Hello,

I run robotics classes for twelve- to fifteen-year-olds and need a small tracked robot with a trailer, for lessons on driving, measuring distance and carrying loads. We would take about 20 sets a year. Parts and materials should stay under 90 euros a set, including any tooling spread over one year's sets.

The lessons are written for the Arduino Uno R3 (68.6 x 53.3 mm), so the robot must carry one, and its USB socket must be reachable with everything assembled. The robot works indoors on level wooden tables. It should travel at 0.1 to 0.25 m/s: quick enough to hold attention, slow enough to catch at the table's edge. It should turn on the spot when it runs without the trailer. Pencils and cables lie about, so please keep 8 mm free under the bodies of both vehicles.

The trailer carries 150 g of loose bolts or blocks. Pupils must be able to couple and uncouple it by hand, without tools.

The robot has to measure the distance to obstacles from 0.1 to 2 m, straight ahead and to at least 50 degrees on either side, while it stands still.

One charge must last a full hour's lesson. I want to be able to cut all power with one simple action, and to charge without taking the robot apart.

Each set, coupled up, is stored in a drawer compartment 370 mm long, 115 mm wide and 115 mm high. Empty, the set should weigh no more than 400 g, because sooner or later one will fall off a table.

Parts get broken in class. I would like to order single replacements without a minimum quantity.

Kind regards

**Design reasoning**

Twenty sets a year at 90 euros settles the process first. One simple injection mould costs a few thousand euros, which over 20 sets is more than the whole budget. Filament printing needs no tooling and supplies single spares, so every plastic piece has to print with little support, and every catch has to bend within what a print will stand.

**How hard it has to pull**

I estimate 240 g for the robot and 103 g for the empty trailer. With 150 g in it, the trailer weighs 2.48 N. Hard plastic on wood has a friction of about 0.3, so the tracks grip with 0.3 x 2.35 N = 0.7 N. That is the ceiling, whatever the motors do.

Turning on the spot calls for two driven sides. Steered wheels would need another actuator and still could not do it. I choose a 13 mm link pitch and wheels that take eight links a turn, which puts the pins on a 17 mm radius. Six links a turn would put them at 13 mm and leave under 7 mm below the trailer, against the 8 mm asked for. Eight leave 12.2 mm under the robot and 10.7 mm under the trailer.

At 100 rpm a track runs 8 x 13 x 100 / 60 = 173 mm/s. A small 6 V gear motor of 12 x 10 mm section with a 150:1 gearbox gives that speed and 0.03 N m rated, or 0.03 / 0.017 = 1.8 N at each track. The tracks slip long before the motors tire. Spinning on the spot takes about 0.3 x 2.35 x 65 / 4 = 11 N mm, or 0.14 N a track at 80 mm between them. Stalled, a motor gives 0.12 N m and 7 N of pull. I size the links and axles for that.

**Fitting the tub round the controller**

The controller is 53.3 mm wide. I let it slide from the rear into grooves in the side walls, which makes the tub 57 mm wide. Both motors on one axle line would be the obvious layout, but each one's tags end exactly on the centre line, and on each side the leads' loop up to a strain relief takes about 8 mm more. That makes the set 119 mm wide, too much for the drawer. With the motors at opposite corners it is 103 mm.

The battery lies between them. Six AA cells would add about 100 g and break the mass limit. A 9 V block holds too little for an hour at 4 W. A two-cell lithium polymer pack, 7.4 V and 1 Ah, holds 7.4 Wh in 44 g. At 31 mm wide, with its ribs and clip-on keeper, it reaches 20 mm either side of the middle. Four links in each straight run would bring the motor ribs to 17.8 mm, into the keeper. Five links give a 65 mm wheelbase, ribs at 24.3 mm and a tub 81.2 mm long.

The drive wheels sit on the motors' D shafts, held by a set screw in a captive nut, since the gearbox should not be pressed on. The idlers run on solid 10 mm stubs printed with the wall. A jammed track pulls one with 14 N. Where the slit of the stub's snap finger begins, that is 14 x 9 mm over about 61 mm³, or 2 MPa. The finger faces the tub's middle, where neither weight nor track pull bears.

The chassis is PETG because the motors warm it and its catches work. So are the motor keepers, the tow socket over one motor and the coupling pegs. The rest is PLA. The links are printed solid and drilled in a jig that sets their pitch. Their pins are 1.75 mm filament with melted heads, which costs next to nothing for 68 joints.

**Looking sideways**

Common infrared rangers fall short of 2 m, so I take an ultrasonic module rated from 20 mm to 4 m. A fixed one sees only a narrow cone, so it pans on a micro servo, 60 degrees each way. On top of the boards and their sockets, the servo and head would reach 122 mm, too high for the drawer. Ahead of the tub the head's top is at 82 mm. Swinging the 16 g head takes about a thousandth of a newton metre, and the servo holds 0.05. The holder is a plate that drops into a slot in the front wall and clicks in. The rear slot takes the tow socket in the same way.

**A trailer that follows**

A single-axle trailer would rest on the hitch and tip when uncoupled, spilling the bolts. Four wheels stand by themselves, but then the hitch must turn about an upright axis and pitch at both ends. A level tow bar carries a knuckle on an upright pin. A drawbar forks over the knuckle and ends in an eye at the trailer. The two fork pins are bought 3 x 16 spring pins. At the tow socket and at the trailer, split pegs push in and out by hand. The hitch takes 109.5 mm of the 149 mm that the drawer leaves for it. At the 51 degree stop, tyres and tracks stay about 37 mm apart.

The trailer's tub alone holds 115 ml to its brim, and only 54 ml below the sill of its open rear slot. That does for bolts, but 150 g of beech blocks is about 210 ml solid and heaps to about 350 ml. A separate rim therefore raises the walls by 60 mm. Inside it measures 54.6 x 78.8 mm, which adds 258 ml and makes about 370 ml in all. In 1.2 mm PLA it weighs about 26 g, and it prints upside down without support. Its ends reach down into the tub's slots and close them. A leaf on each long side clicks into the tub's wall; it bends 0.4 mm over 14 mm, a strain of 1.5 x 1.2 x 0.4 / 14² = 0.4%. The rim sits over the hitch bracket, so it comes off first when that is changed.

For tyres I close eight track links round each idler. Rubber would roll more easily, but this adds no new piece. The price is a bumpy tyre. At rest it stands on a knuckle and a tread ridge, whose edge lies 3.1 mm ahead of the axle and 18.8 mm below it. Tipping over that takes 2.48 x 3.1 / 18.8 = 0.41 N. Axle friction adds 0.35 x 2.48 x 5 / 18.8 = 0.23 N. Together that is 0.64 N against 0.7 N of grip.

**Boards, leads and putting it together**

One shield on the controller carries all the terminals. The dual motor bridge, the 5 V converter and a resettable fuse belong on it too, but aren't in the model yet and have to be placed. The battery, motor and servo leads leave the tub through windows in its side walls, clear of the boards' slide. The battery lead rises to an inline plug, which is the only switch and also the charging point. The sensor's lead hangs in a loose bight so that the head can turn.

Motors and keepers go in first, then wheels, set screws and tracks, the battery with its keeper, the tow socket and the servo holder. Controller and shield follow, then the head, the leads' connections, the hitch and the trailer. To change a motor, its track is opened, and its wheel, the boards and the module above its keeper come off first. Changing the battery means taking the hitch off, disconnecting the leads and sliding the boards out. With the tracks on, the set screws are hard to reach, so they get thread locker.

**Against the brief**

- Size: met. The set is 331 mm long with the head turned fully, 103 mm wide and 103 mm high at the trailer's rim.
- Mass: not shown. I estimate 356 g with the hitch and the trailer's rim, but only with light infill: printed solid, the set would pass 400 g. The slicer's weights must settle it, and a drop test whether it survives a fall.
- Clearance: met, 10.7 mm at the trailer.
- Speed: met by calculation. The bridge and shunt drop about 2.2 V, so the pack's 6.4 to 8.4 V give 0.12 to 0.18 m/s.
- Turning on the spot alone: the motors have ample pull; to be tested on the table.
- Towing 150 g: to be tested. The margin is only about 0.06 N, and a dusty table could use it up. If the tracks slip, the trailer needs round tyres. The test is run with the rim on. With a loaded trailer the robot cannot spin on the spot. Turning in arcs takes grip too, so the test includes it.
- Load space: met for bolts, open for blocks. 150 g of bolts heap to about 40 ml and 150 g of beech blocks to about 350 ml, and with its rim the trailer holds about 370 ml. That is too close for a guessed heap. If the class's own blocks don't fit, the rim can grow by 10 mm.
- Sensing: met, 60 degrees each way and 20 mm to 4 m by the module's rating.
- One hour: met, 7.4 Wh against 4 Wh.
- Power cut and charging: both at the one plug. Charging is met, the power cut only while no USB cable is in. The plug's latch has to be pressed, and a USB cable, if one is plugged in, still feeds the controller. This need is missed until the buyer agrees to a rule that pupils pull that cable out before driving, or a switch for both feeds is added.
- USB access: met, at the rear. The socket starts 42 mm up, and the hitch reaches 41 mm.
- Coupling by hand: met, with the pegs. Each of a peg's two prongs bends 0.4 mm at about 2.5 N, so about 15 N pushes it out.
- Single spares: met for the printed and the stock pieces. The shield is made for this robot, so spare ones have to be built along with each year's batch.
- Cost: not costed, so the 90 euros are open. The parts, the shield's assembly and the links' drilling jig have to be priced before release. Printing without tooling, filament pins, shared links and idlers, and stock motors, servo and sensor all serve it.

The tracks have no tensioner and the gearboxes are open to dust and hair. Neither is settled. A long run has to show whether worn tracks climb off their teeth or hair gets in at the shafts. If so, the idlers need adjustable axles, or the shafts seals.

design.py (build123d, millimetres) builds the pieces and their assembly, and ends with product, the parts list, where each made piece names the folder of its shop programs. Its other words: bodies: what moves as one, the first standing still; joins: how the copies of a body hold; joints: a tree, each at 0 in the pose drawn; holds_by: the pair that keeps a setting, or hand, or load; lifted: off the floor for this move; loops: pins that close a linkage; rolls: how it runs on the floor; cables: drawn only; order: each copy with the way it comes from, and how far; show: about six seconds of the product at work; along: threaded on before the wire is fixed; limp: a chain's hinge; carries: the load of its use; yearly: how many are made in a year; spec: the ratings, loads, sizes and flows of such a product; drives: what moves each axis; tools: tool points with their payload. Part 1 of 2:

FILE: design.py
import math

from build123d import *


UP = (Align.CENTER, Align.CENTER, Align.MIN)
DOWN = (Align.CENTER, Align.CENTER, Align.MAX)
SIDES = (1, -1)

# Printed fits, on each side
LOCATE = 0.1
RUN = 0.2
LEAD_IN = 0.4
BARB = 0.4  # how far each of a facing pair of catches reaches over its mate
CATCH = 0.6  # the same for a catch that works alone, or by a square ledge
CLICK_PLAY = 0.3  # behind a catch that has clicked in
OVERHANG = 0.5  # the longest square ledge that prints without support
HOLD_RAMP = 1 / math.tan(math.radians(55))  # run per rise on the back of a catch that holds firmly, yet lets go by hand

# Track link and pin
PITCH = 13
LINK_W = 17
LINK_T = 4
KNUCKLE_W = 5.4  # the middle knuckle
KNUCKLE_GAP = 0.3
TREAD_H = 1.3  # on a wheel, ridges and knuckles then lie on one circle, and a tyre rolls smoothly
RIDGE_W, RIDGE_L = 12, 3  # the flat on top of the tread
WINDOW_W, WINDOW_L = 7.6, 6.6  # diagonals of the diamond that takes a wheel's tooth
PIN_D, PIN_HEAD_D, PIN_HEAD_H = 1.75, 2.9, 0.6  # 1.75 printing filament, its ends melted to heads
PIN_HOLE, PIN_MOUTH = 1.9, 0.25  # one drill for all knuckles; the chamfer at each mouth
HOLES_APART = PITCH - (PIN_HOLE - PIN_D)  # closer by the pins' play, so that a pulled track has the wheels' pitch
TEETH = 8
RUN_LINKS = 5  # in each straight run
STEP = 360 / TEETH
PIN_R = PITCH / 2 / math.sin(math.radians(STEP / 2))
LINK_R = PITCH / 2 / math.tan(math.radians(STEP / 2))
WHEELBASE = RUN_LINKS * PITCH
TRACK_LINKS = TEETH + 2 * RUN_LINKS
TRACK_X = 40
AXLE_Z = PIN_R + LINK_T / 2 + TREAD_H

# Gear motor: N20, 12 x 10 section, 3 mm D shaft
MOTOR_W, MOTOR_H = 12, 10
GEARBOX_L, CAN_L = 9, 15
SHAFT_D, SHAFT_FLAT, SHAFT_L = 3, 2.5, 10
MOTOR_BOSS_D, MOTOR_BOSS_H = 4, 0.8
MOTOR_HOLES = 9
TAG_APART, TAG_L = 8, 3
MOTOR_RPM, MOTOR_RATED, MOTOR_STALL = 100, 0.03, 0.12

# Tub, common to chassis and trailer
FLOOR, SIDE_WALL, END_WALL = 2, 2.5, 3
AXLE_UP = FLOOR + LOCATE + MOTOR_W / 2
TUB_W, TUB_H, TUB_R = 57, 32, 2
TUB_L = WHEELBASE + 2 * (END_WALL + LOCATE + MOTOR_H / 2)
POST = 7  # corner posts, which carry the module grooves
SLOT_W = TUB_W - 2 * POST
SLOT_Z = 16
CHASSIS_Z = AXLE_Z - AXLE_UP

# Module plate, common to servo holder and hitch brackets
PLATE_H, PLATE_T = 10.5, 5
TONGUE, LIP = 2, 1.2
LEAF_T, LEAF_L, LEAF_GAP = 1.2, 13, 0.9  # the sprung back of each tongue
CLICK_Z, CLICK_H = 4.5, 2.4

# Axle stub: a solid journal with one snap finger on its unloaded side
STUB_D, STUB_NOSE = 10, 2
STUB_FLAT = 0.9  # off the underside: the print's support touches only this flat, inside the running circle
FINGER_ROOT, FINGER_T, FINGER_H, FINGER_GAP, FINGER_BARB = 2.5, 1.5, 5, 0.9, 0.8
IDLER_SET = 0.15  # an idler's stub stands further from the motor by the bore's play, which the track takes up

# Wheel
WHEEL_GAP = 0.3
WHEEL_X = TUB_W / 2 + WHEEL_GAP
WHEEL_W = 22.8
FLANGE_D, FLANGE_T, RIM_T = 31, 1.5, 1.3
DRUM_R = LINK_R - LINK_T / 2 - LOCATE / 2  # to the eight flats
TOOTH_H = 2.3
TOOTH_FOOT, TOOTH_TIP = (6, 6.9), (2.6, 2.2)  # diagonals round the wheel and along its axis
DISH_R, DISH_FLARE, DISH_FLOOR = 12, 3, 4
HUB_D, HUB_H, HUB_CAP = 14.4, 17.6, 1
BORE_L = 14  # of an idler, up to the barb's seat
RIBS, RIB_ANGLE, RIB_KNEE, RIB_DROP = 6, 30, 10, 1.5
RELEASE_W, RELEASE_H = 3, 2.2  # windows in an idler's hub
GRUB_D, GRUB_L, GRUB_HOLE, GRUB_Z, GRUB_BOSS_H = 3, 10, 3.2, 4.2, 9  # a drive wheel's M3 set screw
NUT_FLATS, NUT_H, NUT_R = 5.5, 1.8, 7.4  # its DIN 562 square nut, and how far from the axis that bears

# Inside the chassis
MOTOR_X = TUB_W / 2 - 1.5  # the gearbox's front
MOTOR_RIB, SOCKET_ROOF, BOSS_HOLE = 3, 1.6, 4.5
KEEPER_T, KEEPER_W, KEEPER_H, KEEPER_PRONG, KEEPER_BRIDGE = 2.4, 12, 13.8, 2.2, 2
KEEPER_X = MOTOR_X - GEARBOX_L - CAN_L - CLICK_PLAY - KEEPER_T / 2
KEEPER_CLICK_Z = 2.1
RELIEF_TAB, RELIEF_D, RELIEF_Z = 5.4, 2.8, 18  # the eye on a keeper: it relieves the motor's leads, and takes a hook to pull the keeper out
FLAP_T, FLAP_Y = 1.4, 18  # the side walls are thinned from here to the rear, so that they spring
DETENT, DETENT_L = 0.5, 4  # behind the controller
FUNNEL, FUNNEL_L = 1.3, 8  # the flare of the front grooves, which catches the controller once it has crossed the windows

# Side windows
WINDOW_TOP, WINDOW_DEEP, WINDOW_Y = 45, 10, 2.5

# Battery: two 803040 pouch cells and their protection board in shrink film, at the largest size
PACK_L, PACK_W, PACK_H, PACK_R = 45, 31, 17, 3
PACK_X = TUB_W / 2 - SIDE_WALL - RUN - PACK_L / 2  # against the left wall, so that its leads can bend on the right
PACK_LEADS_Y, PACK_LEADS_Z, PACK_LEADS_APART = -4, 12, 2.4

# Battery bay, and the keeper that straddles it
BAY_RIB, BAY_L, BAY_H = 2.4, 24, 9
BAY_Y = PACK_W / 2 + RUN + BAY_RIB  # the ribs' outer faces
STRAP_W, STRAP_LEG, STRAP_SPAN, STRAP_CLICK_Z = 12, 1.8, 2.4, 2.4

# Arduino Uno R3; u runs from its USB edge, v from its power edge
UNO_L, UNO_CORNER, UNO_W, PCB_T = 68.58, 66.04, 53.34, 1.6
UNO_REAR, UNO_UP = 30.6, 28.4  # its USB edge; its underside above the chassis's
UNO_Z = CHASSIS_Z + UNO_UP + PCB_T
LEDGE_X, RAIL_X = 25.3, 25.8  # under and over the board's edge
GRID = 2.54
ROW_X = 24.13
UNO_ROWS = {"high": (ROW_X, 18.796, 10), "low": (ROW_X, 45.72, 8), "power": (-ROW_X, 27.94, 8), "analog": (-ROW_X, 50.8, 6)}  # x, u of the first pin, pins
SOCKET_H, SOCKET_W, SOCKET_DEEP = 8.5, 2.5, 6.5
HEADER_PIN, HEADER_OUT, HEADER_TAIL, HEADER_HOLE = 0.64, 6, 3, 1.0
CONTACT_GAP = 0.61  # between a socket's springs
UNO_TAIL, UNO_LUG = 1.6, 2.2  # soldered pins, and the lugs of jack and USB shell, under the board

# Motor shield
SHIELD_FRONT, SHIELD_REAR, SHIELD_R = -36, 26, 1
SHIELD_Z = UNO_Z + SOCKET_H + GRID
SHIELD_TOP = SHIELD_Z + PCB_T
INNER_ROW_X = 20.9
ROWS = {name: (x, UNO_REAR - u - (n - 1) * GRID / 2, n) for name, (x, u, n) in UNO_ROWS.items()}  # x, y of the middle, pins
INNER_ROWS = {name: (math.copysign(INNER_ROW_X, x), y, n) for name, (x, y, n) in ROWS.items()}
SERIAL_AT = (7, -22.5)
MOTOR_SOCKET_AT = (-5.08, 16.5)
SERVO_HEADER_AT = (12, 15.5)
SENSOR_HEADER_AT = (-15, -28)
BUZZER_AT, BUZZER_D, BUZZER_H, BUZZER_PINS = (11.5, 2), 12, 9.5, 7.6
POLE, TERMINAL_H, TERMINAL_FRONT, TERMINAL_BACK, TERMINAL_HOLE = 5.08, 10, 4, 3.6, 1.3
TERMINAL_Y = SHIELD_REAR - TERMINAL_FRONT
TERMINAL_X = {"right": -10.16, "left": 0, "power": 21.3}
WIRE_ENTRY = 3.6  # above the board
PLUG_L = 14  # 2.54 jumper housing

# Keyed plug and header of the sensor's lead, JST XH with four poles
XH_PITCH, XH_L, XH_W, XH_H, XH_WALL, XH_FLOOR, XH_MATED = 2.5, 12.4, 5.75, 7, 0.75, 1.9, 9.8
XH_KEYED = 2.35  # from the pins to the slotted wall's outside

# Servo: SG90 class, 21-tooth spline
SERVO_L, SERVO_W, SERVO_UP, SERVO_DOWN, SERVO_NOSE = 22.8, 12.2, 6.8, 15.9, 6.1
EARS_L, EAR_T, EAR_HOLES = 32.3, 2.5, 27.8
COLLAR_D, COLLAR_H = 11.6, 4
SPLINE_D, SPLINE_H, SPLINE_TEETH = 4.8, 3, 21
HORN_HUB, HORN_REACH, HORN_T, HORN_ROOT, HORN_TIP = 7.2, 18, 1.5, 5.6, 3.6
SPLINE_TOP = SERVO_UP + COLLAR_H + SPLINE_H
HORN_TOP = SPLINE_TOP + 1.2
SERVO_MID = SERVO_L / 2 - SERVO_NOSE
LEAD_UP = 3.5  # above the servo's foot
PAN_OUT = 22  # the pan axis, ahead of the chassis
PAN_Y = -TUB_L / 2 - PAN_OUT
PLATE_Z = CHASSIS_Z + SLOT_Z
SERVO_Z = PLATE_Z + PLATE_H
PAN, PAN_RANGE = 25, 60

# Servo holder
HOLDER_W, HOLDER_L, HOLDER_R, HOLDER_BLEND = 16.4, 33, 3, 2
SHOULDER_W, SHOULDER_L = 28, 5
EAR_PILOT, EAR_SCREW_D, EAR_SCREW_L = 1.6, 2, 8
LEAD_NOTCH_X, LEAD_NOTCH_W, LEAD_NOTCH_H = -17, 5, 2

# Ultrasonic module HC-SR04
SENSOR_W, SENSOR_H = 45, 20
CAN_D, CAN_H, CAN_APART, MESH_D = 16, 12, 26, 13
SENSOR_PINS_Z, SENSOR_CHIP, SENSOR_TAIL = -8.3, 1.75, 2

# Head; depths run back from its face
HEAD_W, HEAD_H, HEAD_D, HEAD_R, HEAD_WALL, HEAD_EDGE = 52, 26, 16, 8, 1.8, 1
HEAD_INNER_R = 4
FACE_OUT = 7.6  # the face, ahead of the pan axis
EYE_UP = 15.2  # above the horn
EYE_SET = 0.2  # the cans, behind the face
BOARD_DEPTH = EYE_SET + CAN_H
BACK_DEPTH, BACK_T, BACK_RECESS = 15.4, 2.4, 0.8
ARM_H, ARM_T, ARM_ROOT, ARM_X = 10, 1.2, 2, 25.8
NOTCH_X, HOOK_X, HOOK_L = 21.7, 22.7, 2.2
FOOT_W, FOOT_POCKET = 10, 1
HEEL_W, HEEL_DEPTH = 24, 13.4
HORN_SCREW_SEAT = 2.4

# Hitch
BAR_D, BAR_L = 10, 42.5
CHEEK_W, CHEEK_OUT, EYE_W = 19, 10, 8
FORK_W, FORK_GAP, FORK_DEEP, FORK_BACK, FORK_BLEND, FORK_R = 16, 10.4, 7, 8, 8, 2
KNUCKLE_L = 4.5  # from the yaw pin to the pitch pin
FORK_MOUTH = 0.8
HITCH_FREE = 3.3  # drill for the knuckle, which swings on the forks' spring pins
PEG_D, PEG_HEAD_D, PEG_HEAD_H = 5, 6.4, 1.2  # the pins of the two brackets, which pull out by hand
PEG_TIP, PEG_FLAT, PEG_SLIT, PEG_PRONG, PEG_NOSE, PEG_BARB_H = 4, 0.5, 1.2, 10, 2, 2.4  # its thinner, split end
PEG_HOLE, PEG_TIP_HOLE, PEG_FREE = 5.2, 4.2, 5.4  # drills for what holds a peg, for its thinner end, and for the eye that swings on one
TOW_H, TENON_H = 9, 5  # the tow socket is lower than a bracket, to let the controller's solder lugs pass over
YAW_Y = TUB_L / 2 + CHEEK_OUT + BAR_L
YAW = -23

# ISO 13337 spring pin, tight in a fork's cheeks and flush with them; a punch drives it out again
SPRING_PIN_D = 3  # nominal diameter: that of the drilled hole
SPRING_PIN_L = 16  # length
SPRING_PIN_WALL = 0.3  # wall thickness
SPRING_PIN_CHAMFER = 0.6  # length of the tapered ends
SPRING_PIN_SLOT = 0.36  # slot width, fitted

# Trailer
TYRE_TURN = 8
TRAILER_AXLE_Z = PIN_R * math.cos(math.radians(TYRE_TURN)) + LINK_T / 2  # each tyre stands on a knuckle, lower than a track
HITCH_Z = PLATE_Z + TOW_H / 2
HITCH_SLOPE = math.degrees(math.asin((AXLE_Z + TOW_H / 2 - TRAILER_AXLE_Z - PLATE_H / 2) / BAR_L))  # of the drawbar, down to the trailer
PAYLOAD_G = 150
LOAD_RIM_H, LOAD_RIM_T = 60, 1.2  # the rim on the tub, which makes room for 150 g of loose wooden blocks
LOAD_RIM_LEAF_W, LOAD_RIM_CLICK_Z = 12, 18  # its catches, one on each long side

# Battery plug, JST SM with two poles, and the shrink sleeve behind it
JST_AT, JST_WAY = Vector(-8, 5, 96), Vector(30, 19, -10).normalized()
JST_SOCKET, JST_PLUG, JST_NECK = (22, 8, 10), (13, 7, 9), 3
SLEEVE_AT, SLEEVE_WAY = Vector(26, 30, 81.5), Vector(2, 19, -19).normalized()
SLEEVE_D, SLEEVE_L = 6, 25
POWER_WIRE, THIN_WIRE = 1.8, 1.1


# ---------------------------------------------------------------- tracks and wheels

def diamond(wide, long):
    return (wide / 2, 0), (0, long / 2), (-wide / 2, 0), (0, -long / 2)


def drilled(d, length, mouth=LEAD_IN):
    """A hole along x through that length, with a lead-in at both ends."""
    r, end = d / 2, length / 2
    with BuildPart() as hole:
        with BuildSketch():
            side = [(end - mouth, r), (end, r + mouth), (end, 0)]
            Polygon(*side, *[(-x, y) for x, y in reversed(side)], align=None)
        revolve(axis=Axis.X)
    return hole.part


def make_track_link():
    """x across, y from the forked end to the middle knuckle, z outward."""
    shoulder, nose = PITCH / 2 - LINK_T / 2 - KNUCKLE_GAP, (PITCH + LINK_T) / 2
    fork = KNUCKLE_W + 2 * KNUCKLE_GAP
    cheek_hole, middle_hole = drilled(PIN_HOLE, (LINK_W - fork) / 2, PIN_MOUTH), drilled(PIN_HOLE, KNUCKLE_W, PIN_MOUTH)
    with BuildPart() as link:
        with BuildSketch(Plane.YZ):
            SlotCenterToCenter(PITCH, LINK_T)
        extrude(amount=LINK_W / 2, both=True)
        with BuildSketch(Plane.XY.offset(LINK_T / 2)):
            Rectangle(LINK_W, 2 * shoulder)
        with BuildSketch(Plane.XY.offset(LINK_T / 2 + TREAD_H)):
            Rectangle(RIDGE_W, RIDGE_L)
        loft(ruled=True)
        with BuildSketch():
            Polygon(*diamond(WINDOW_W, WINDOW_L))
            with Locations((0, -shoulder)):
                Rectangle(fork, PITCH, align=(Align.CENTER, Align.MAX))
            with Locations(*[(s * (KNUCKLE_W + LINK_W) / 2, shoulder) for s in SIDES]):
                Rectangle(LINK_W, PITCH, align=(Align.CENTER, Align.MIN))
            with Locations(*[(s * wide / 2, y) for s in SIDES for wide, y in ((fork, -nose), (KNUCKLE_W, nose))]):  # lead-ins of fork and knuckle
                RegularPolygon(LEAD_IN, 4)
        extrude(amount=LINK_T + TREAD_H, both=True, mode=Mode.SUBTRACT)
        with Locations(*[(s * (LINK_W + fork) / 4, -HOLES_APART / 2) for s in SIDES]):
            add(cheek_hole, mode=Mode.SUBTRACT)
        with Locations((0, HOLES_APART / 2)):
            add(middle_hole, mode=Mode.SUBTRACT)
    return link.part


def make_track_pin():
    with BuildPart() as pin:
        Cylinder(PIN_HEAD_D / 2, LINK_W + 2 * PIN_HEAD_H, rotation=(0, 90, 0))
        fillet(pin.edges().filter_by(GeomType.CIRCLE), PIN_HEAD_H - 0.1)
        Box(LINK_W, LINK_T, LINK_T, mode=Mode.SUBTRACT)
        Cylinder(PIN_D / 2, LINK_W, rotation=(0, 90, 0))
    return pin.part


def wheel_blank():
    """Axis z, inner face on z = 0: eight-sided drum with teeth, guide flange, ribbed dish."""
    track = TRACK_X - WHEEL_X
    flange = track + LINK_W / 2
    rim = FLANGE_D / 2 - RIM_T
    with BuildPart() as wheel:
        with BuildSketch():
            RegularPolygon(DRUM_R, TEETH, major_radius=False)
        extrude(amount=WHEEL_W - FLANGE_T)
        chamfer(wheel.faces().sort_by(Axis.Z)[0].edges(), LEAD_IN)
        with BuildSketch(Plane.XZ) as section:
            Polygon((0, flange), (DRUM_R - LOCATE, flange), (FLANGE_D / 2, WHEEL_W - FLANGE_T), (FLANGE_D / 2, WHEEL_W), (0, WHEEL_W), align=None)
            fillet(section.vertices().group_by(Axis.X)[-1], 0.5)
        revolve(axis=Axis.Z)
        for k in range(TEETH):
            out = Vector(1, 0, 0).rotate(Axis.Z, (k + 0.5) * STEP)
            flat = Plane(out * DRUM_R + Vector(0, 0, track), x_dir=Vector(0, 0, 1).cross(out), z_dir=out)
            with BuildSketch(flat):
                Polygon(*diamond(*TOOTH_FOOT))
            with BuildSketch(flat.offset(TOOTH_H)):
                Polygon(*diamond(*TOOTH_TIP))
            loft(ruled=True)
        with BuildSketch(Plane.XZ):  # the dish, down to the hub
            Polygon((0, HUB_H), (HUB_D / 2, HUB_H), (RIB_KNEE, WHEEL_W - RIB_DROP), (rim - LEAD_IN, WHEEL_W - LEAD_IN), (rim, WHEEL_W), (0, WHEEL_W), align=None)
        revolve(axis=Axis.Z, mode=Mode.SUBTRACT)
        for k in range(RIBS):  # the pockets between the ribs
            with BuildSketch(Plane.XZ.rotated((0, 0, k * 360 / RIBS + RIB_ANGLE / 2))):
                Polygon((HUB_D / 2, DISH_FLOOR), (DISH_R, DISH_FLOOR), (DISH_R, WHEEL_W - DISH_FLARE), (rim - LEAD_IN, WHEEL_W - LEAD_IN), (rim - LEAD_IN, WHEEL_W), (HUB_D / 2, WHEEL_W), align=None)
            revolve(axis=Axis.Z, revolution_arc=360 / RIBS - RIB_ANGLE, mode=Mode.SUBTRACT)
    return wheel.part


def make_idler_wheel():
    bore = STUB_D / 2 + RUN
    blank = wheel_blank()
    with BuildPart() as wheel:
        add(blank)
        Cylinder(bore, BORE_L, align=UP, mode=Mode.SUBTRACT)
        with BuildSketch(Plane.XZ):  # room for the stub's barb, narrowing to a short bridge
            room, roof = bore + FINGER_BARB + RUN, HUB_H - HUB_CAP
            Polygon((0, BORE_L), (room, BORE_L), (room, roof - 1.6), (bore - RUN, roof), (0, roof), align=None)
        revolve(axis=Axis.Z, mode=Mode.SUBTRACT)
        with Locations((0, 0, BORE_L)):  # the barb is pressed in through one of these to take the wheel off
            Box(RELEASE_W, HUB_D + 1, RELEASE_H, align=UP, mode=Mode.SUBTRACT)
        Cone(bore + 2 * LEAD_IN, bore, 2 * LEAD_IN, align=UP, mode=Mode.SUBTRACT)
    return wheel.part


def make_drive_wheel():
    """Slides onto the shaft, since the gearbox bears no pressing; a set screw in a captive square nut, set with thread locker, keeps it there."""
    bore = SHAFT_D / 2 + LOCATE
    blank = wheel_blank()
    with BuildPart() as wheel:
        add(blank)
        Cylinder(DISH_R + 1, GRUB_BOSS_H, align=UP)  # solid round the set screw
        with BuildSketch():  # D bore for the N20 shaft
            Circle(bore)
            with Locations((0, SHAFT_FLAT - SHAFT_D / 2 + LOCATE)):
                Rectangle(2 * bore, bore, align=(Align.CENTER, Align.MIN), mode=Mode.SUBTRACT)
        extrude(amount=MOTOR_X + SHAFT_L - WHEEL_X + 2 * RUN, mode=Mode.SUBTRACT)
        Cone(bore + LEAD_IN, bore - 2 * LEAD_IN, 3 * LEAD_IN, align=UP, mode=Mode.SUBTRACT)
        with Locations((0, 0, GRUB_Z)):  # way for the set screw
            Cylinder(GRUB_HOLE / 2, FLANGE_D, rotation=(-90, 0, 0), align=UP, mode=Mode.SUBTRACT)
        with Locations((0, NUT_R, 0)):  # slot for a DIN 562 M3 nut, with its lead-in
            Box(NUT_FLATS + 2 * LOCATE, NUT_H + RUN, GRUB_Z + NUT_FLATS / 2 + LOCATE, align=(Align.CENTER, Align.MAX, Align.MIN), mode=Mode.SUBTRACT)
        with BuildSketch():
            with Locations((0, NUT_R - (NUT_H + RUN) / 2)):
                Rectangle(NUT_FLATS + 2 * (LOCATE + LEAD_IN), NUT_H + RUN + 2 * LEAD_IN)
        extrude(amount=LEAD_IN, taper=45, mode=Mode.SUBTRACT)
    return wheel.part


# ---------------------------------------------------------------- tubs

def stub():
    """An axle along +x from the wall. Weight and track pull bear on its underside and on -y; the finger on +y only keeps the wheel on."""
    r, neck = STUB_D / 2, WHEEL_GAP + BORE_L + RUN
    barb, core = r + RUN + FINGER_BARB, r - FINGER_T - FINGER_GAP
    with BuildPart() as axle:
        with BuildSketch():
            Polygon((0, 0), (0, r + LEAD_IN), (LEAD_IN, r), (neck + STUB_NOSE - 2 * LEAD_IN, r), (neck + STUB_NOSE, r - 2 * LEAD_IN), (neck + STUB_NOSE, 0), align=None)
        revolve(axis=Axis.X)
        with BuildSketch():  # the barb
            Polygon((neck, core), (neck, barb), (neck + LEAD_IN, barb), (neck + STUB_NOSE, r - LEAD_IN), (neck + STUB_NOSE, core), align=None)
        extrude(amount=FINGER_H / 2, both=True)
        with BuildSketch(Plane.YZ.offset(neck)):  # rounded to the bore that it passes
            with Locations((barb, 0)):
                Rectangle(STUB_D, STUB_D)
            with Locations((FINGER_BARB + RUN, 0)):
                Circle(r - LOCATE, mode=Mode.SUBTRACT)
            Circle(r, mode=Mode.SUBTRACT)
        extrude(amount=STUB_NOSE, mode=Mode.SUBTRACT)
        with BuildSketch():  # the slit that frees the finger
            with Locations((FINGER_ROOT, core + FINGER_GAP / 2)):
                SlotOverall(2 * neck, FINGER_GAP, align=(Align.MIN, Align.CENTER))
        extrude(amount=STUB_D, both=True, mode=Mode.SUBTRACT)
        with Locations(*[(FINGER_ROOT + FINGER_GAP / 2, core + FINGER_GAP / 2, s * (FINGER_H + r) / 2) for s in SIDES]):
            Box(2 * neck, r, r, align=(Align.MIN, Align.MIN, Align.CENTER), mode=Mode.SUBTRACT)
        split(bisect_by=Plane.XY.offset(STUB_FLAT - r), keep=Keep.TOP)
    return axle.part


def click(deeper=0.0, play=0.0):
    """The barb on a plate's leaf, ramped so that a module pulls out by hand; deeper and with play, it is the notch in the post."""
    with BuildSketch(Plane.YZ) as barb:
        tip = PLATE_T + LOCATE + CATCH + deeper
        Polygon((PLATE_T, CLICK_Z - CLICK_H - play), (tip, CLICK_Z - 0.6 - play), (tip, CLICK_Z + play), (PLATE_T, CLICK_Z + play + tip - PLATE_T), align=None)
    return barb.sketch


def end_slot():
    """The room for a module plate: outer face on y = 0, sill on z = 0."""
    notch = click(LOCATE, LOCATE)
    with BuildPart() as slot:
        with BuildSketch():
            Rectangle(SLOT_W, PLATE_T, align=(Align.CENTER, Align.MIN))
            with Locations((0, LIP)):
                Rectangle(SLOT_W + 2 * TONGUE, PLATE_T + LOCATE - LIP, align=(Align.CENTER, Align.MIN))
        extrude(amount=TUB_H)
        extrude(notch, amount=SLOT_W / 2 + TONGUE, both=True)
    return slot.part


def tub(stubs, apart):
    """Underside on z = 0. stubs: (side, end) of each axle; every snap finger faces the tub's middle."""
    slot, axles = end_slot(), {-1: stub()}
    axles[1] = mirror(axles[-1], Plane.XZ)
    with BuildPart() as shell:
        with BuildSketch():
            RectangleRounded(TUB_W, TUB_L, TUB_R)
        extrude(amount=TUB_H)
        chamfer(shell.faces().sort_by(Axis.Z)[0].edges(), LEAD_IN)
        with BuildSketch(Plane.XY.offset(FLOOR)):
            Rectangle(TUB_W - 2 * SIDE_WALL, TUB_L - 2 * POST)
            Rectangle(SLOT_W, TUB_L - 2 * END_WALL)
        extrude(amount=TUB_H, mode=Mode.SUBTRACT)
        with Locations(*[Location((0, end * TUB_L / 2, SLOT_Z), (0, 0, 90 + 90 * end)) for end in SIDES]):
            add(slot, mode=Mode.SUBTRACT)
        for side, end in stubs:
            with Locations(Location((side * TUB_W / 2, end * apart / 2, AXLE_UP), (0, 0, 90 - 90 * side))):
                add(axles[side * end])
    return shell.part


def rim_barb(s, deeper=0.0):
    """The barb on a leaf of the trailer's rim, in x and in z above the tub's underside; deeper, it is the notch in the tub's wall."""
    wall = TUB_W / 2 - SIDE_WALL
    root, tip = wall - LOCATE, wall + BARB + deeper
    with BuildSketch(Plane.XZ) as barb:
        Polygon(*[(s * x, z) for x, z in ((root, LOAD_RIM_CLICK_Z - 2 - deeper), (tip, LOAD_RIM_CLICK_Z - 0.6 - deeper), (tip, LOAD_RIM_CLICK_Z + deeper), (root, LOAD_RIM_CLICK_Z + deeper + (tip - root) * HOLD_RAMP))], align=None)
    return barb.sketch


def make_trailer_tub():
    shell = tub([(side, end) for side in SIDES for end in SIDES], WHEELBASE)
    with BuildPart() as trailer:
        add(shell)
        for s in SIDES:
            extrude(rim_barb(s, LOCATE), amount=LOAD_RIM_LEAF_W / 2 + RUN, both=True, mode=Mode.SUBTRACT)
    return trailer.part


def rim_leaf(depth, bottom):
    """Section of what hangs from the rim into the tub: how far in from the tub's outside, and z. Its sloped foot prints upside down without support."""
    middle, back = LOAD_RIM_T / 2, depth + LOAD_RIM_T
    return [(middle, TUB_H), (depth, TUB_H), (depth, bottom + LEAD_IN), (depth + LEAD_IN, bottom), (back, bottom), (back, TUB_H), (middle, TUB_H + back - middle)]


def make_trailer_rim():
    """Stands on the trailer's tub, in the tub's frame. Its ends close what the slots leave open; a leaf on each long side clicks in."""
    with BuildPart() as rim:
        with BuildSketch(Plane.XY.offset(TUB_H)):
            RectangleRounded(TUB_W, TUB_L, TUB_R)
            RectangleRounded(TUB_W - 2 * LOAD_RIM_T, TUB_L - 2 * LOAD_RIM_T, TUB_R - LOAD_RIM_T, mode=Mode.SUBTRACT)
        extrude(amount=LOAD_RIM_H)
        for s in SIDES:
            with BuildSketch(Plane.XZ):
                Polygon(*[(s * (TUB_W / 2 - d), z) for d, z in rim_leaf(SIDE_WALL + LOCATE, LOAD_RIM_CLICK_Z - 2 - LEAD_IN)], align=None)
            extrude(amount=LOAD_RIM_LEAF_W / 2, both=True)
            extrude(rim_barb(s), amount=LOAD_RIM_LEAF_W / 2, both=True)
        for end, sill in ((-1, SLOT_Z + PLATE_H), (1, SLOT_Z)):  # above the hitch bracket, and down the whole rear slot
            with BuildSketch(Plane.YZ):
                Polygon(*[(end * (TUB_L / 2 - d), z) for d, z in rim_leaf(LIP + LOCATE, sill + RUN)], align=None)
            extrude(amount=SLOT_W / 2 + TONGUE - RUN, both=True)
    return rim.part


def keeper_outline(wider=0.0, play=0.0):
    """The motor keeper seen along the motor, tips on y = 0; wider and with play, it is the keeper's seat."""
    half = KEEPER_W / 2 + wider
    tip = half + LOCATE + CATCH
    with BuildSketch() as outline:
        side = [(KEEPER_W / 2 - LEAD_IN + 2 * play, 0), (tip, KEEPER_CLICK_Z - 0.6 - play), (tip, KEEPER_CLICK_Z + play), (half, KEEPER_CLICK_Z + play + (tip - half) * HOLD_RAMP), (half, KEEPER_H + 4 * play)]
        Polygon(*side, *[(-x, y) for x, y in reversed(side)], align=None)
    return outline.sketch


def strap_barb(s, deeper=0.0):
    """The barb on a leg of the battery keeper, in y and in z above the floor; deeper, it is the notch in the bay's rib."""
    root, tip = BAY_Y + LOCATE, BAY_Y - CATCH - deeper
    with BuildSketch(Plane.YZ) as barb:
        Polygon(*[(s * y, z) for y, z in ((root, 0), (tip, STRAP_CLICK_Z - 0.6 - deeper), (tip, STRAP_CLICK_Z + deeper), (root, STRAP_CLICK_Z + deeper + (root - tip) * HOLD_RAMP))], align=None)
    return barb.sketch


def groove(s, y, wider=0.0):
    """The section at y of a groove for the Uno's 1.6 board, its roof sloped to print."""
    side, roof = UNO_W / 2 + RUN + wider, UNO_UP + PCB_T + RUN
    with BuildSketch(Plane.XZ.offset(-y)) as section:
        Polygon((s * LEDGE_X, UNO_UP), (s * side, UNO_UP), (s * side, roof), (s * LEDGE_X, roof + side - LEDGE_X), align=None)
    return section.sketch


def make_chassis():
    shell = tub([(1, -1), (-1, 1)], WHEELBASE + 2 * IDLER_SET)
    seat = keeper_outline(LOCATE, LOCATE)
    pocket_w, pocket_h = MOTOR_H + LOCATE + RUN, MOTOR_W + 2 * RUN
    inner, skin = TUB_W / 2 - SIDE_WALL, TUB_W / 2 - FLAP_T
    side, bump = UNO_W / 2 + RUN, UNO_W / 2 - DETENT
    stop, mouth = UNO_REAR - UNO_CORNER - LOCATE, WINDOW_Y - WINDOW_TOP / 2 + TUB_H - UNO_UP
    under = UNO_UP - LEAD_IN - (inner - LEDGE_X)
    with BuildPart() as chassis:
        add(shell)
        for end, top in ((-1, UNO_UP - RUN), (1, SLOT_Z + TOW_H)):  # the controller slides in over the posts
            with Locations((0, end * (TUB_L - POST) / 2, top)):
                Box(2 * inner, POST, TUB_H, align=UP, mode=Mode.SUBTRACT)
        for s in SIDES:
            with BuildSketch(Plane.XZ):  # rail for the controller
                Polygon(*[(s * x, z) for x, z in ((inner, under), (LEDGE_X, UNO_UP - LEAD_IN), (LEDGE_X, UNO_UP), (RAIL_X, UNO_UP), (RAIL_X, TUB_H), (inner, TUB_H))], align=None)
            extrude(amount=TUB_L / 2, both=True)
            extrude(groove(s, stop), amount=TUB_L, dir=(0, 1, 0), mode=Mode.SUBTRACT)
            loft([groove(s, mouth - FUNNEL_L), groove(s, mouth, FUNNEL)], ruled=True, mode=Mode.SUBTRACT)
            loft([groove(s, TUB_L / 2 - DETENT_L), groove(s, TUB_L / 2, CATCH)], ruled=True, mode=Mode.SUBTRACT)
            with BuildSketch(Plane.XY.offset(UNO_UP)):  # detent behind the board, steep enough to outlast the pull of a USB plug
                Polygon((s * side, UNO_REAR - LOCATE), (s * bump, UNO_REAR - LOCATE + (side - bump) * HOLD_RAMP), (s * side, UNO_REAR + DETENT_L), align=None)
            extrude(amount=PCB_T + 1, dir=(0, 0, 1))
            with BuildSketch(Plane.XZ.offset(-FLAP_Y)):  # parts the wall from its post, so that the detent can give
                Polygon((s * inner, SLOT_Z), (s * skin, SLOT_Z + skin - inner), (s * skin, under - skin + inner), (s * inner, under), align=None)
            extrude(amount=TUB_L / 2, dir=(0, 1, 0), mode=Mode.SUBTRACT)
        with BuildSketch(Plane.YZ):  # side windows
            with Locations((WINDOW_Y, TUB_H)):
                Trapezoid(WINDOW_TOP, WINDOW_DEEP, 45, rotation=180, align=(Align.CENTER, Align.MIN))
        extrude(amount=TUB_W, both=True, mode=Mode.SUBTRACT)
        with BuildSketch(Plane.XY.offset(FLOOR)):  # ribs of the battery bay, along both sides and across the leads' end
            with Locations(*[(PACK_X, s * (BAY_Y - BAY_RIB / 2)) for s in SIDES]):
                Rectangle(BAY_L, BAY_RIB)
            with Locations((PACK_X - PACK_L / 2 - RUN - BAY_RIB / 2, 0)):
                Rectangle(BAY_RIB, BAY_L)
        ribs = extrude(amount=BAY_H)
        chamfer(ribs.edges().group_by(Axis.Z)[-1], CATCH)
        for s in SIDES:
            extrude(Pos(PACK_X, 0, FLOOR) * strap_barb(s, LOCATE), amount=STRAP_W / 2 + RUN, both=True, mode=Mode.SUBTRACT)
        for s in SIDES:  # motor seats at opposite corners
            with Locations(Location((0, 0, 0), (0, 0, 90 - 90 * s))):
                rib = TUB_L / 2 - END_WALL - pocket_w - MOTOR_RIB
                with Locations((MOTOR_X - GEARBOX_L, rib, FLOOR)):
                    Box(inner - MOTOR_X + GEARBOX_L, MOTOR_RIB + pocket_w, pocket_h + SOCKET_ROOF, align=Align.MIN)
                with Locations((KEEPER_X - KEEPER_T - 1, rib, FLOOR)):
                    Box(inner - KEEPER_X, MOTOR_RIB, pocket_h, align=Align.MIN)
                with Locations((MOTOR_X, rib + MOTOR_RIB, FLOOR)):
                    Box(GEARBOX_L + 1, pocket_w, pocket_h, align=(Align.MAX, Align.MIN, Align.MIN), mode=Mode.SUBTRACT)
                with Locations((MOTOR_X, WHEELBASE / 2, AXLE_UP)):
                    Cylinder(BOSS_HOLE / 2, 2 * SIDE_WALL, rotation=(0, 90, 0), mode=Mode.SUBTRACT)
                    Cone(BOSS_HOLE / 2 + LEAD_IN, BOSS_HOLE / 2, LEAD_IN, rotation=(0, 90, 0), align=UP, mode=Mode.SUBTRACT)
                with Locations((MOTOR_X - GEARBOX_L, rib + MOTOR_RIB + pocket_w / 2, FLOOR + pocket_h)):  # lead-in under the roof
                    Box(2 * LEAD_IN, pocket_w, 2 * LEAD_IN, rotation=(0, 45, 0), mode=Mode.SUBTRACT)
                with Locations((MOTOR_X - GEARBOX_L, rib + MOTOR_RIB, FLOOR + pocket_h)):  # and along the rib, where the motor is let down
                    Box(inner - KEEPER_X, 2 * LEAD_IN, 2 * LEAD_IN, rotation=(45, 0, 0), align=(Align.MAX, Align.CENTER, Align.CENTER), mode=Mode.SUBTRACT)
            extrude(Pos(s * KEEPER_X, s * WHEELBASE / 2, FLOOR) * Location(Plane.YZ) * seat, amount=KEEPER_T / 2 + RUN, both=True, mode=Mode.SUBTRACT)
    return chassis.part


def make_motor_keeper():
    """A fork that clicks in behind the motor, clear of its tags. The module plate above traps it; without that it pulls out by its eye."""
    outline = keeper_outline()
    with BuildPart() as keeper:
        extrude(outline, amount=KEEPER_T / 2, both=True)
        with BuildSketch():
            with Locations((0, RELIEF_Z)):
                Rectangle(RELIEF_TAB, RELIEF_Z - KEEPER_H, align=(Align.CENTER, Align.MAX))
                Circle(RELIEF_TAB / 2)
                Circle(RELIEF_D / 2, mode=Mode.SUBTRACT)
        extrude(amount=KEEPER_T / 2, both=True)
        with BuildSketch():
            RectangleRounded(KEEPER_W - 2 * KEEPER_PRONG, 2 * (KEEPER_H - KEEPER_BRIDGE), 1)
        extrude(amount=KEEPER_T, both=True, mode=Mode.SUBTRACT)
    return keeper.part


def make_battery_keeper():
    """A bar over the battery, whose legs stand on the floor and click into the bay's ribs."""
    inside, under = BAY_Y + LOCATE, PACK_H + CLICK_PLAY
    with BuildPart() as keeper:
        with BuildSketch(Plane.YZ) as arch:
            Rectangle(2 * (inside + STRAP_LEG), under + STRAP_SPAN, align=(Align.CENTER, Align.MIN))
            Rectangle(2 * inside, under, align=(Align.CENTER, Align.MIN), mode=Mode.SUBTRACT)
            fillet(arch.vertices().filter_by(lambda v: v.Y > PACK_H), STRAP_LEG)
        extrude(amount=STRAP_W / 2, both=True)
        for s in SIDES:
            extrude(strap_barb(s), amount=STRAP_W / 2, both=True)
    return keeper.part


# ---------------------------------------------------------------- modules

def module_plate(height=PLATE_H):
    """Slides down into a tub's end slot: outer face on y = 0, underside on z = 0."""
    tip = SLOT_W / 2 + TONGUE - RUN
    barb = click()
    with BuildPart() as plate:
        with BuildSketch() as plan:
            Rectangle(SLOT_W - 4 * LOCATE, PLATE_T, align=(Align.CENTER, Align.MIN))
            chamfer(plan.vertices().group_by(Axis.Y)[0], 1)
            with Locations((0, LIP + LOCATE)):
                Rectangle(2 * tip, PLATE_T - LIP - LOCATE, align=(Align.CENTER, Align.MIN))
        extrude(amount=height)
        chamfer(plate.edges().filter_by(Axis.Y).group_by(Axis.Z)[0].filter_by(lambda e: abs(e.center().X) > SLOT_W / 2), LEAD_IN)
        for s in SIDES:
            with Locations((s * tip, PLATE_T - LEAF_T - LEAF_GAP / 2, 0)):
                Box(2 * LEAF_L, LEAF_GAP, height, align=UP, mode=Mode.SUBTRACT)
            extrude(Pos(s * (tip - TONGUE / 2), 0, 0) * barb, amount=TONGUE / 2, both=True)
    return plate.part


def make_servo_holder():
    plate = module_plate()
    seat_w, seat_l = SERVO_W + 2 * RUN, SERVO_L + 2 * CLICK_PLAY
    with BuildPart() as holder:
        add(plate)
        with BuildSketch() as plan:
            Rectangle(HOLDER_W, HOLDER_L, align=(Align.CENTER, Align.MAX))
            Rectangle(SHOULDER_W, SHOULDER_L, align=(Align.CENTER, Align.MAX))
            fillet(plan.vertices().filter_by(lambda v: v.Y < -1 and 0 < v.X < SHOULDER_W / 2 - 1).sort_by(Axis.Y)[-1], HOLDER_BLEND)
            fillet(plan.vertices().filter_by(lambda v: v.Y < 1 - HOLDER_L or v.Y < -1 and abs(v.X) > SHOULDER_W / 2 - 1), HOLDER_R)
            # Seat for an SG90 case, open to the right: the servo goes in sideways, its lead free below the holder
            with Locations((seat_w / 2, SERVO_MID - PAN_OUT)):
                Rectangle(SHOULDER_W, seat_l, align=(Align.MAX, Align.CENTER), mode=Mode.SUBTRACT)
            chamfer(plan.vertices().filter_by(lambda v: v.Y < -SHOULDER_L - 1 and v.X < 0).sort_by(Axis.Y)[-1], CATCH)
        extrude(amount=PLATE_H)
        with Locations((0, SERVO_MID - PAN_OUT, PLATE_H)):
            with GridLocations(0, EAR_HOLES, 1, 2):
                Hole(EAR_PILOT / 2, EAR_SCREW_L - EAR_T + 1.5)
        with Locations((LEAD_NOTCH_X, PLATE_T / 2, PLATE_H)):
            Box(LEAD_NOTCH_W, PLATE_T, LEAD_NOTCH_H, align=DOWN, mode=Mode.SUBTRACT)
    return holder.part


def clevis(height, gap):
    """A module plate with two round cheeks, drilled for a peg that enters from +x."""
    plate, holes = module_plate(height), [drilled(d, (CHEEK_W - gap) / 2) for d in (PEG_HOLE, PEG_TIP_HOLE)]
    with BuildPart() as bracket:
        add(plate)
        with BuildSketch(Plane.YZ):
            Rectangle(CHEEK_OUT, height, align=(Align.MAX, Align.MIN))
            with Locations((-CHEEK_OUT, height / 2)):
                Circle(height / 2)
        extrude(amount=CHEEK_W / 2, both=True)
        with BuildSketch():
            Rectangle(gap, 2 * CHEEK_OUT, align=(Align.CENTER, Align.MAX))
            with Locations(*[(s * gap / 2, -CHEEK_OUT - height / 2) for s in SIDES]):
                RegularPolygon(FORK_MOUTH, 4)
        extrude(amount=height, mode=Mode.SUBTRACT)
        for s, hole in zip(SIDES, holes):
            with Locations((s * (CHEEK_W + gap) / 4, -CHEEK_OUT, height / 2)):
                add(hole, mode=Mode.SUBTRACT)
    return bracket.part


def make_hitch_bracket():
    return clevis(PLATE_H, EYE_W + 2 * RUN)


def make_tow_socket():
    """The robot's coupling: the tow bar's tenon lies in the mortise, and a peg keeps it there."""
    gap = BAR_D + 2 * LOCATE
    bracket = clevis(TOW_H, gap)
    with BuildPart() as socket:
        add(bracket)
        with Locations((0, 0, TOW_H / 2)):
            Box(gap, PLATE_T, TENON_H + 2 * LOCATE, align=(Align.CENTER, Align.MIN, Align.CENTER), mode=Mode.SUBTRACT)
        with BuildSketch(Plane.YZ):
            with Locations((0, TOW_H / 2)):
                Trapezoid(TENON_H + 2 * (LOCATE + LEAD_IN), LEAD_IN, 45, rotation=-90, align=(Align.CENTER, Align.MIN))
        extrude(amount=gap / 2, both=True, mode=Mode.SUBTRACT)
    return socket.part


def forked_bar(corner):
    """A round bar along +y from the fork's pin, which lies on x."""
    hole = drilled(SPRING_PIN_D, FORK_W)
    with BuildPart() as bar:
        with BuildSketch():
            flare = math.hypot(FORK_W, BAR_D) / 2 + RUN
            Polygon((0, -BAR_D), (flare, -BAR_D), (flare, FORK_BACK - 1), (BAR_D / 2 + RUN, FORK_BACK + FORK_BLEND), (BAR_D / 2 + RUN, BAR_L), (0, BAR_L), align=None)
        revolve(axis=Axis.Y)
        with BuildSketch(Plane.YZ):  # also leaves the bar two flats to print on
            with Locations((-BAR_D / 2, 0)):
                RectangleRounded(BAR_L + 2 * BAR_D, BAR_D, corner, align=(Align.MIN, Align.CENTER))
        extrude(amount=FORK_W / 2, both=True, mode=Mode.INTERSECT)
        with BuildSketch():
            RectangleRounded(FORK_GAP, 2 * FORK_DEEP, 1)
            with Locations(*[(s * FORK_GAP / 2, -BAR_D / 2) for s in SIDES]):
                RegularPolygon(FORK_MOUTH, 4)
        extrude(amount=BAR_D, both=True, mode=Mode.SUBTRACT)
        add(hole, mode=Mode.SUBTRACT)
    return bar.part


def make_drawbar():
    bar, hole = forked_bar(FORK_R), drilled(PEG_FREE, EYE_W)
    with BuildPart() as drawbar:
        add(bar)
        with Locations((0, BAR_L, 0)):
            Cylinder(BAR_D / 2, EYE_W, rotation=(0, 90, 0))
            with Locations(*[(s * (EYE_W + BAR_D) / 2, 0, 0) for s in SIDES]):
                Box(BAR_D, PLATE_H + 4, 2 * BAR_D, mode=Mode.SUBTRACT)
            add(hole, mode=Mode.SUBTRACT)
    return drawbar.part


def make_tow_bar():
    """The drawbar's twin, with a square shank and a tenon in place of the eye: tenon and peg hold it level in the tow socket."""
    bar, hole = forked_bar(BAR_D / 2 - LOCATE), drilled(PEG_HOLE, BAR_D)
    start, shoulder, tip = BAR_L - BAR_D / 2, BAR_L + CHEEK_OUT - RUN, BAR_L + CHEEK_OUT + PLATE_T - RUN
    with BuildPart() as tow:
        add(bar)
        with BuildSketch():
            side = [(BAR_D / 2, start), (BAR_D / 2, shoulder), (TENON_H / 2, shoulder), (TENON_H / 2, tip)]
            Polygon(*side, *[(-x, y) for x, y in reversed(side)], align=None)
        extrude(amount=BAR_D / 2, both=True)
        chamfer(tow.faces().sort_by(Axis.Y)[-1].edges(), CATCH)
        with Locations(Location((0, BAR_L, 0), (0, 90, 0))):
            add(hole, mode=Mode.SUBTRACT)
    return tow.part


def make_hitch_knuckle():
    """Yaw pin on z, pitch pin along x behind it."""
    hole = drilled(HITCH_FREE, BAR_D)
    with BuildPart() as knuckle:
        with BuildSketch():
            Circle(BAR_D / 2)
            Rectangle(BAR_D, KNUCKLE_L, align=(Align.CENTER, Align.MIN))
        extrude(amount=BAR_D / 2, both=True)
        with BuildSketch(Plane.YZ) as tail:
            with Locations((KNUCKLE_L, 0)):
                Rectangle(BAR_D / 2, BAR_D, align=(Align.MIN, Align.CENTER))
            chamfer(tail.vertices().group_by(Axis.X)[-1], 2.5)
        extrude(amount=BAR_D / 2, both=True)
        with Locations(Rot(0, 90, 0), Pos(0, KNUCKLE_L, 0)):
            add(hole, mode=Mode.SUBTRACT)
    return knuckle.part


def make_bracket_pin():
    """A peg along x, head on +x. Its split end passes the bar freely and clicks out behind the far cheek; a fingertip pushes it back to uncouple."""
    r, head, step = PEG_TIP / 2, CHEEK_W / 2, -EYE_W / 2
    barb = PEG_TIP_HOLE / 2 + BARB
    neck = -head - (barb - r) * HOLD_RAMP
    with BuildPart() as peg:
        with BuildSketch() as section:
            Polygon((head + PEG_HEAD_H, 0), (head + PEG_HEAD_H, PEG_HEAD_D / 2), (head, PEG_HEAD_D / 2), (head, PEG_D / 2), (step + PEG_D / 2 - r, PEG_D / 2), (step, r),
                    (-head, r), (neck, barb), (neck - LEAD_IN, barb), (neck - PEG_NOSE, r - LEAD_IN), (neck - PEG_NOSE, 0), align=None)
            fillet(section.vertices().group_by(Axis.X)[-1].sort_by(Axis.Y)[-1], CATCH)
        revolve(axis=Axis.X)
        with BuildSketch(Plane.YZ.offset(-head)):  # the barbs stand out sideways only
            Rectangle(2 * PEG_D, 2 * PEG_D)
            Circle(r, mode=Mode.SUBTRACT)
            Rectangle(2 * PEG_D, PEG_BARB_H, mode=Mode.SUBTRACT)
        extrude(amount=-2 * PEG_NOSE, mode=Mode.SUBTRACT)
        with BuildSketch():
            with Locations((neck + PEG_PRONG, 0)):
                SlotOverall(2 * PEG_PRONG, PEG_SLIT, align=(Align.MAX, Align.CENTER))
        extrude(amount=PEG_D, both=True, mode=Mode.SUBTRACT)
        split(bisect_by=Plane.XY.offset(PEG_FLAT - r), keep=Keep.TOP)  # a flat to print on
    return peg.part


# ---------------------------------------------------------------- head: face on y = 0, eyes on z = 0

def at_depth(depth):
    return Plane.XZ.offset(-depth)


def make_head_cover():
    notch = ARM_H + 2 * RUN
    catch, ledge = HOOK_X + CATCH, HOOK_L + RUN
    with BuildPart() as cover:
        with BuildSketch(at_depth(0)):
            RectangleRounded(HEAD_W, HEAD_H, HEAD_R)
        extrude(amount=-HEAD_D)
        chamfer(cover.faces().sort_by(Axis.Y)[0].edges(), HEAD_EDGE)
        with BuildSketch(at_depth(HEAD_WALL)):
            RectangleRounded(HEAD_W - 2 * HEAD_WALL, HEAD_H - 2 * HEAD_WALL, HEAD_INNER_R)
        extrude(amount=-HEAD_D, mode=Mode.SUBTRACT)
        with BuildSketch(at_depth(HEAD_WALL)):  # ribs that stop the sensor's board
            with GridLocations(SENSOR_W - 8, HEAD_H - 2 * HEAD_WALL - 2, 2, 2):
                Rectangle(2, 2.4)
        extrude(amount=HEAD_WALL - BOARD_DEPTH)
        for s in SIDES:
            with Locations((s * (NOTCH_X + HEAD_W / 2), 0, 0)):
                Box(HEAD_W, 3 * HEAD_D, notch, mode=Mode.SUBTRACT)
            with BuildSketch():  # the bar that the hook catches on
                Polygon(*[(s * x, y) for x, y in ((NOTCH_X - 1.5, HEAD_WALL), (catch - OVERHANG - ledge + HEAD_WALL, HEAD_WALL), (catch - OVERHANG, ledge), (catch, ledge), (catch, HEAD_WALL + 2), (catch - 1, HEAD_WALL + 4), (NOTCH_X - 1.5, HEAD_WALL + 4))], align=None)
            extrude(amount=notch / 2 + 1.5, both=True)
            with Locations((s * NOTCH_X, 0, 0)):
                Box(3, 2 * HEAD_WALL, 3.6, mode=Mode.SUBTRACT)
        with BuildSketch(at_depth(0)):  # eyes for the HC-SR04's cans
            with GridLocations(CAN_APART, 0, 2, 1):
                Circle(CAN_D / 2 + RUN)
        extrude(amount=-BOARD_DEPTH, mode=Mode.SUBTRACT)
        with Locations(*[(s * CAN_APART / 2, 0, 0) for s in SIDES]):  # the eyes' rims
            Cone(CAN_D / 2 + RUN + LEAD_IN, CAN_D / 2 + RUN, LEAD_IN, rotation=(-90, 0, 0), align=UP, mode=Mode.SUBTRACT)
        for wide, depth in ((FOOT_W, FACE_OUT - FOOT_W / 2), (HEEL_W, HEEL_DEPTH)):  # way for the foot and its heel
            with Locations((0, depth - RUN, -HEAD_H / 2)):
                Box(wide + 2 * RUN, HEAD_D, 3 * HEAD_WALL, align=(Align.CENTER, Align.MIN, Align.CENTER), mode=Mode.SUBTRACT)
    return cover.part


def horn_outline(grow=0.0):
    with BuildSketch() as outline:
        Circle(HORN_HUB / 2 + grow)
        end = HORN_REACH - HORN_TIP / 2
        Polygon((HORN_ROOT / 2 + grow, 0), (HORN_TIP / 2 + grow, end), (-HORN_TIP / 2 - grow, end), (-HORN_ROOT / 2 - grow, 0), align=None)
        with Locations((0, end)):
            Circle(HORN_TIP / 2 + grow)
    return outline.sketch


def make_head_back():
    rear = BACK_DEPTH + BACK_T
    sole, instep = -EYE_UP - FOOT_POCKET, -SENSOR_H / 2 - CLICK_PLAY
    pocket = horn_outline(RUN)
    with BuildPart() as back:
        with BuildSketch(at_depth(BACK_DEPTH)):
            RectangleRounded(HEAD_W - 2 * (HEAD_WALL + RUN), HEAD_H - 2 * (HEAD_WALL + RUN), HEAD_INNER_R)
            Rectangle(2 * ARM_X, ARM_H)
        extrude(amount=-BACK_T)
        with BuildSketch(at_depth(BACK_DEPTH)):  # room for the sensor's chips and solder tails
            RectangleRounded(SENSOR_W - 4, SENSOR_H - 6, 2)
        extrude(amount=-BACK_RECESS, mode=Mode.SUBTRACT)
        with BuildSketch(at_depth(BACK_DEPTH)):  # pads behind the sensor's board
            with GridLocations(SENSOR_W - 8, SENSOR_H - 2, 2, 2):
                Rectangle(4, 2)
        extrude(amount=BACK_DEPTH - BOARD_DEPTH - PCB_T)
        for s in SIDES:
            neck, root, heel = ARM_X - ARM_T, ARM_X - ARM_ROOT, HOOK_X + OVERHANG
            with BuildSketch() as arm:
                Polygon(*[(s * x, y) for x, y in ((ARM_X, BACK_DEPTH), (ARM_X, 0), (HOOK_X + 1, 0), (HOOK_X, 1.4), (HOOK_X, HOOK_L), (heel, HOOK_L), (neck, HOOK_L + neck - heel), (root, BACK_DEPTH - 1), (root - 1, BACK_DEPTH))], align=None)
                fillet(arm.vertices().filter_by(lambda v: abs(v.X) > neck and v.Y < 1), 1.5)
            extrude(amount=ARM_H / 2, both=True)
        with BuildSketch(Plane.XY.offset(sole)):  # foot
            with Locations((0, FACE_OUT)):
                Circle(FOOT_W / 2)
                Rectangle(FOOT_W, rear - FACE_OUT, align=(Align.CENTER, Align.MIN))
        extrude(amount=instep - sole)
        with BuildSketch(at_depth(HEEL_DEPTH)):  # heel: leads the foot's load round the header's way
            side = [(FOOT_W / 2 + 1, sole), (HEEL_W / 2, -HEAD_H / 2), (HEEL_W / 2, instep)]
            Polygon(*side, *[(-x, z) for x, z in reversed(side)], align=None)
        extrude(amount=HEEL_DEPTH - rear)
        extrude(Pos(0, FACE_OUT, sole) * pocket, amount=FOOT_POCKET, mode=Mode.SUBTRACT)
        with Locations((0, FACE_OUT, -EYE_UP + HORN_SCREW_SEAT)):  # M2 horn screw
            Cylinder(2.2, EYE_UP, align=UP, mode=Mode.SUBTRACT)
            Cylinder(1.15, EYE_UP, align=DOWN, mode=Mode.SUBTRACT)
        with Locations((0, rear, SENSOR_PINS_Z - XH_KEYED + XH_W / 2)):  # way for the sensor's JST XH header
            Box(XH_L + 2 * CLICK_PLAY, rear, XH_W + 2 * CLICK_PLAY, align=(Align.CENTER, Align.MAX, Align.CENTER), mode=Mode.SUBTRACT)
    return back.part


# ---------------------------------------------------------------- motor shield: x and y as on the robot

def pins_along_y(x, y, n, pitch=GRID):
    return [(x, y + ((n - 1) / 2 - k) * pitch) for k in range(n)]


def pins_along_x(x, y, n, pitch=GRID):
    return [(x + (k - (n - 1) / 2) * pitch, y) for k in range(n)]


def make_shield():
    with BuildPart() as board:
        with BuildSketch():
            with Locations((0, (SHIELD_FRONT + SHIELD_REAR) / 2)):
                RectangleRounded(UNO_W, SHIELD_REAR - SHIELD_FRONT, SHIELD_R)
            rows = [p for row in (*ROWS.values(), *INNER_ROWS.values()) for p in pins_along_y(*row)]
            with Locations(*rows, *pins_along_y(*SERVO_HEADER_AT, 3), *pins_along_x(*SERIAL_AT, 6), *pins_along_x(*MOTOR_SOCKET_AT, 4),
                           *pins_along_y(*SENSOR_HEADER_AT, 4, XH_PITCH), *pins_along_x(*BUZZER_AT, 2, BUZZER_PINS)):
                Circle(HEADER_HOLE / 2, mode=Mode.SUBTRACT)
            with Locations(*[p for x in TERMINAL_X.values() for p in pins_along_x(x, TERMINAL_Y, 2, POLE)]):
                Circle(TERMINAL_HOLE / 2, mode=Mode.SUBTRACT)
        extrude(amount=PCB_T)
    return board.part

# ---------------------------------------------------------------- bought: connectors

def make_header(n):
    """2.54 pin header along y, standing on z = 0."""
    with BuildPart() as header:
        with BuildSketch() as bar:
            Rectangle(GRID, n * GRID)
            with GridLocations(GRID, GRID, 2, n - 1):
                Rectangle(0.6, 0.6, rotation=45, mode=Mode.SUBTRACT)
        extrude(amount=GRID)
        with Locations(*[(x, y, -HEADER_TAIL) for x, y in pins_along_y(0, 0, n)]):
            Box(HEADER_PIN, HEADER_PIN, HEADER_TAIL + GRID + HEADER_OUT, align=UP)
    return header.part


def make_socket(n):
    """2.54 pin socket along y, standing on z = 0."""
    with BuildPart() as socket:
        Box(SOCKET_W, n * GRID, SOCKET_H, align=UP)
        with Locations(*pins_along_y(0, 0, n)):
            Box(0.3, 0.6, HEADER_TAIL, align=DOWN)
            with Locations((0, 0, SOCKET_H)):
                Box(1, 1, SOCKET_DEEP, align=DOWN, mode=Mode.SUBTRACT)
    return socket.part


def make_jumper_plug(n):
    """2.54 crimp housing along y, mouth on z = 0."""
    with BuildPart() as plug:
        Box(SOCKET_W, n * GRID, PLUG_L, align=UP)
        with Locations(*pins_along_y(0, 0, n)):
            Box(CONTACT_GAP, HEADER_PIN, SOCKET_DEEP, align=UP, mode=Mode.SUBTRACT)
            with Locations((0, 0, PLUG_L)):
                Box(1.6, 1.6, 2, align=DOWN, mode=Mode.SUBTRACT)
            with Locations((SOCKET_W / 2, 0, 5)):
                Box(0.6, 1.5, 3, mode=Mode.SUBTRACT)
    return plug.part


def make_sensor_header():
    """JST B4B-XH-A along y, standing on z = 0; the two slots in its shroud take the plug one way only."""
    with BuildPart() as header:
        with Locations((XH_W / 2 - XH_KEYED, 0)):
            Box(XH_W, XH_L, XH_H, align=UP)
            with Locations((0, 0, XH_FLOOR)):
                Box(XH_W - 2 * XH_WALL, XH_L - 2 * XH_WALL, XH_H, align=UP, mode=Mode.SUBTRACT)
        with Locations(*[(-XH_KEYED, y, XH_FLOOR + 1) for _, y in pins_along_y(0, 0, 2, 3 * XH_PITCH)]):
            Box(3 * XH_WALL, 1.4, XH_H, align=UP, mode=Mode.SUBTRACT)
        with Locations(*[(x, y, -HEADER_TAIL) for x, y in pins_along_y(0, 0, 4, XH_PITCH)]):
            Box(HEADER_PIN, HEADER_PIN, HEADER_TAIL + XH_H - 0.5, align=UP)
    return header.part


def make_sensor_plug():
    """JST XHP-4, where it sits in its header."""
    wide, high = XH_W - 2 * (XH_WALL + LOCATE), XH_MATED - XH_FLOOR
    with BuildPart() as plug:
        with Locations((XH_W / 2 - XH_KEYED, 0, XH_MATED)):
            Box(wide, XH_L - 2 * (XH_WALL + LOCATE), high, align=DOWN)
            Box(wide, XH_L, XH_WALL, align=DOWN)
        with Locations(*[(XH_WALL - XH_KEYED, y, XH_MATED) for _, y in pins_along_y(0, 0, 2, 3 * XH_PITCH)]):  # the keys
            Box(2 * XH_WALL, 1.1, high - 1.5, align=DOWN)
        with Locations(*pins_along_y(0, 0, 4, XH_PITCH)):
            Box(CONTACT_GAP, HEADER_PIN, XH_H, align=UP, mode=Mode.SUBTRACT)
            with Locations((0, 0, XH_MATED)):
                Box(1.6, 1.6, 2, align=DOWN, mode=Mode.SUBTRACT)
    return plug.part


def make_terminal_housing():
    """Two poles along x; the wires enter from +y."""
    with BuildPart() as housing:
        with BuildSketch(Plane.YZ):
            Polygon((TERMINAL_FRONT, 0), (TERMINAL_FRONT, 6.4), (TERMINAL_FRONT - 1.4, TERMINAL_H), (0.4 - TERMINAL_BACK, TERMINAL_H), (-TERMINAL_BACK, 6.4), (-TERMINAL_BACK, 0), align=None)
        extrude(amount=POLE, both=True)
        with GridLocations(POLE, 0, 2, 1):
            with Locations((0, -2.4, 1.2)):
                Box(3.8, TERMINAL_FRONT + 2.4, 5.2, align=(Align.CENTER, Align.MIN, Align.MIN), mode=Mode.SUBTRACT)
            with Locations((0, 0, 6)):
                Cylinder(1.9, TERMINAL_H, align=UP, mode=Mode.SUBTRACT)
            Cylinder(0.55, 4, mode=Mode.SUBTRACT)
    return housing.part


def make_terminal_clamp():
    with BuildPart() as clamp:
        with Locations((0, 0, 1.2)):
            Box(3.8, 4.8, 5.2, align=UP)
            Cylinder(0.5, 1.2 + HEADER_TAIL, align=DOWN)
        with Locations((0, 0, WIRE_ENTRY)):
            Box(2.4, 6, 3.2, mode=Mode.SUBTRACT)
        with Locations((0, 0, 6.4)):
            Cylinder(1.8, 2.8, align=UP)
        with Locations((0, 0, 9.2)):
            Box(4, 0.6, 1.6, mode=Mode.SUBTRACT)
    return clamp.part


def make_buzzer():
    with BuildPart() as buzzer:
        Cylinder(BUZZER_D / 2, BUZZER_H, align=UP)
        with Locations((0, 0, BUZZER_H)):
            Hole(1, 1.5)
        with GridLocations(BUZZER_PINS, 0, 2, 1):
            Cylinder(0.3, HEADER_TAIL, align=DOWN)
    return buzzer.part


def make_buzzer_seal():
    with BuildPart() as seal:
        with BuildSketch(Plane.XY.offset(BUZZER_H)):
            Circle(BUZZER_D / 2)
            with Locations(Location((0, 0, 0), (0, 0, 215))):
                with Locations((BUZZER_D / 2, 0)):
                    RectangleRounded(4, 4, 1)
        extrude(amount=0.2)
    return seal.part
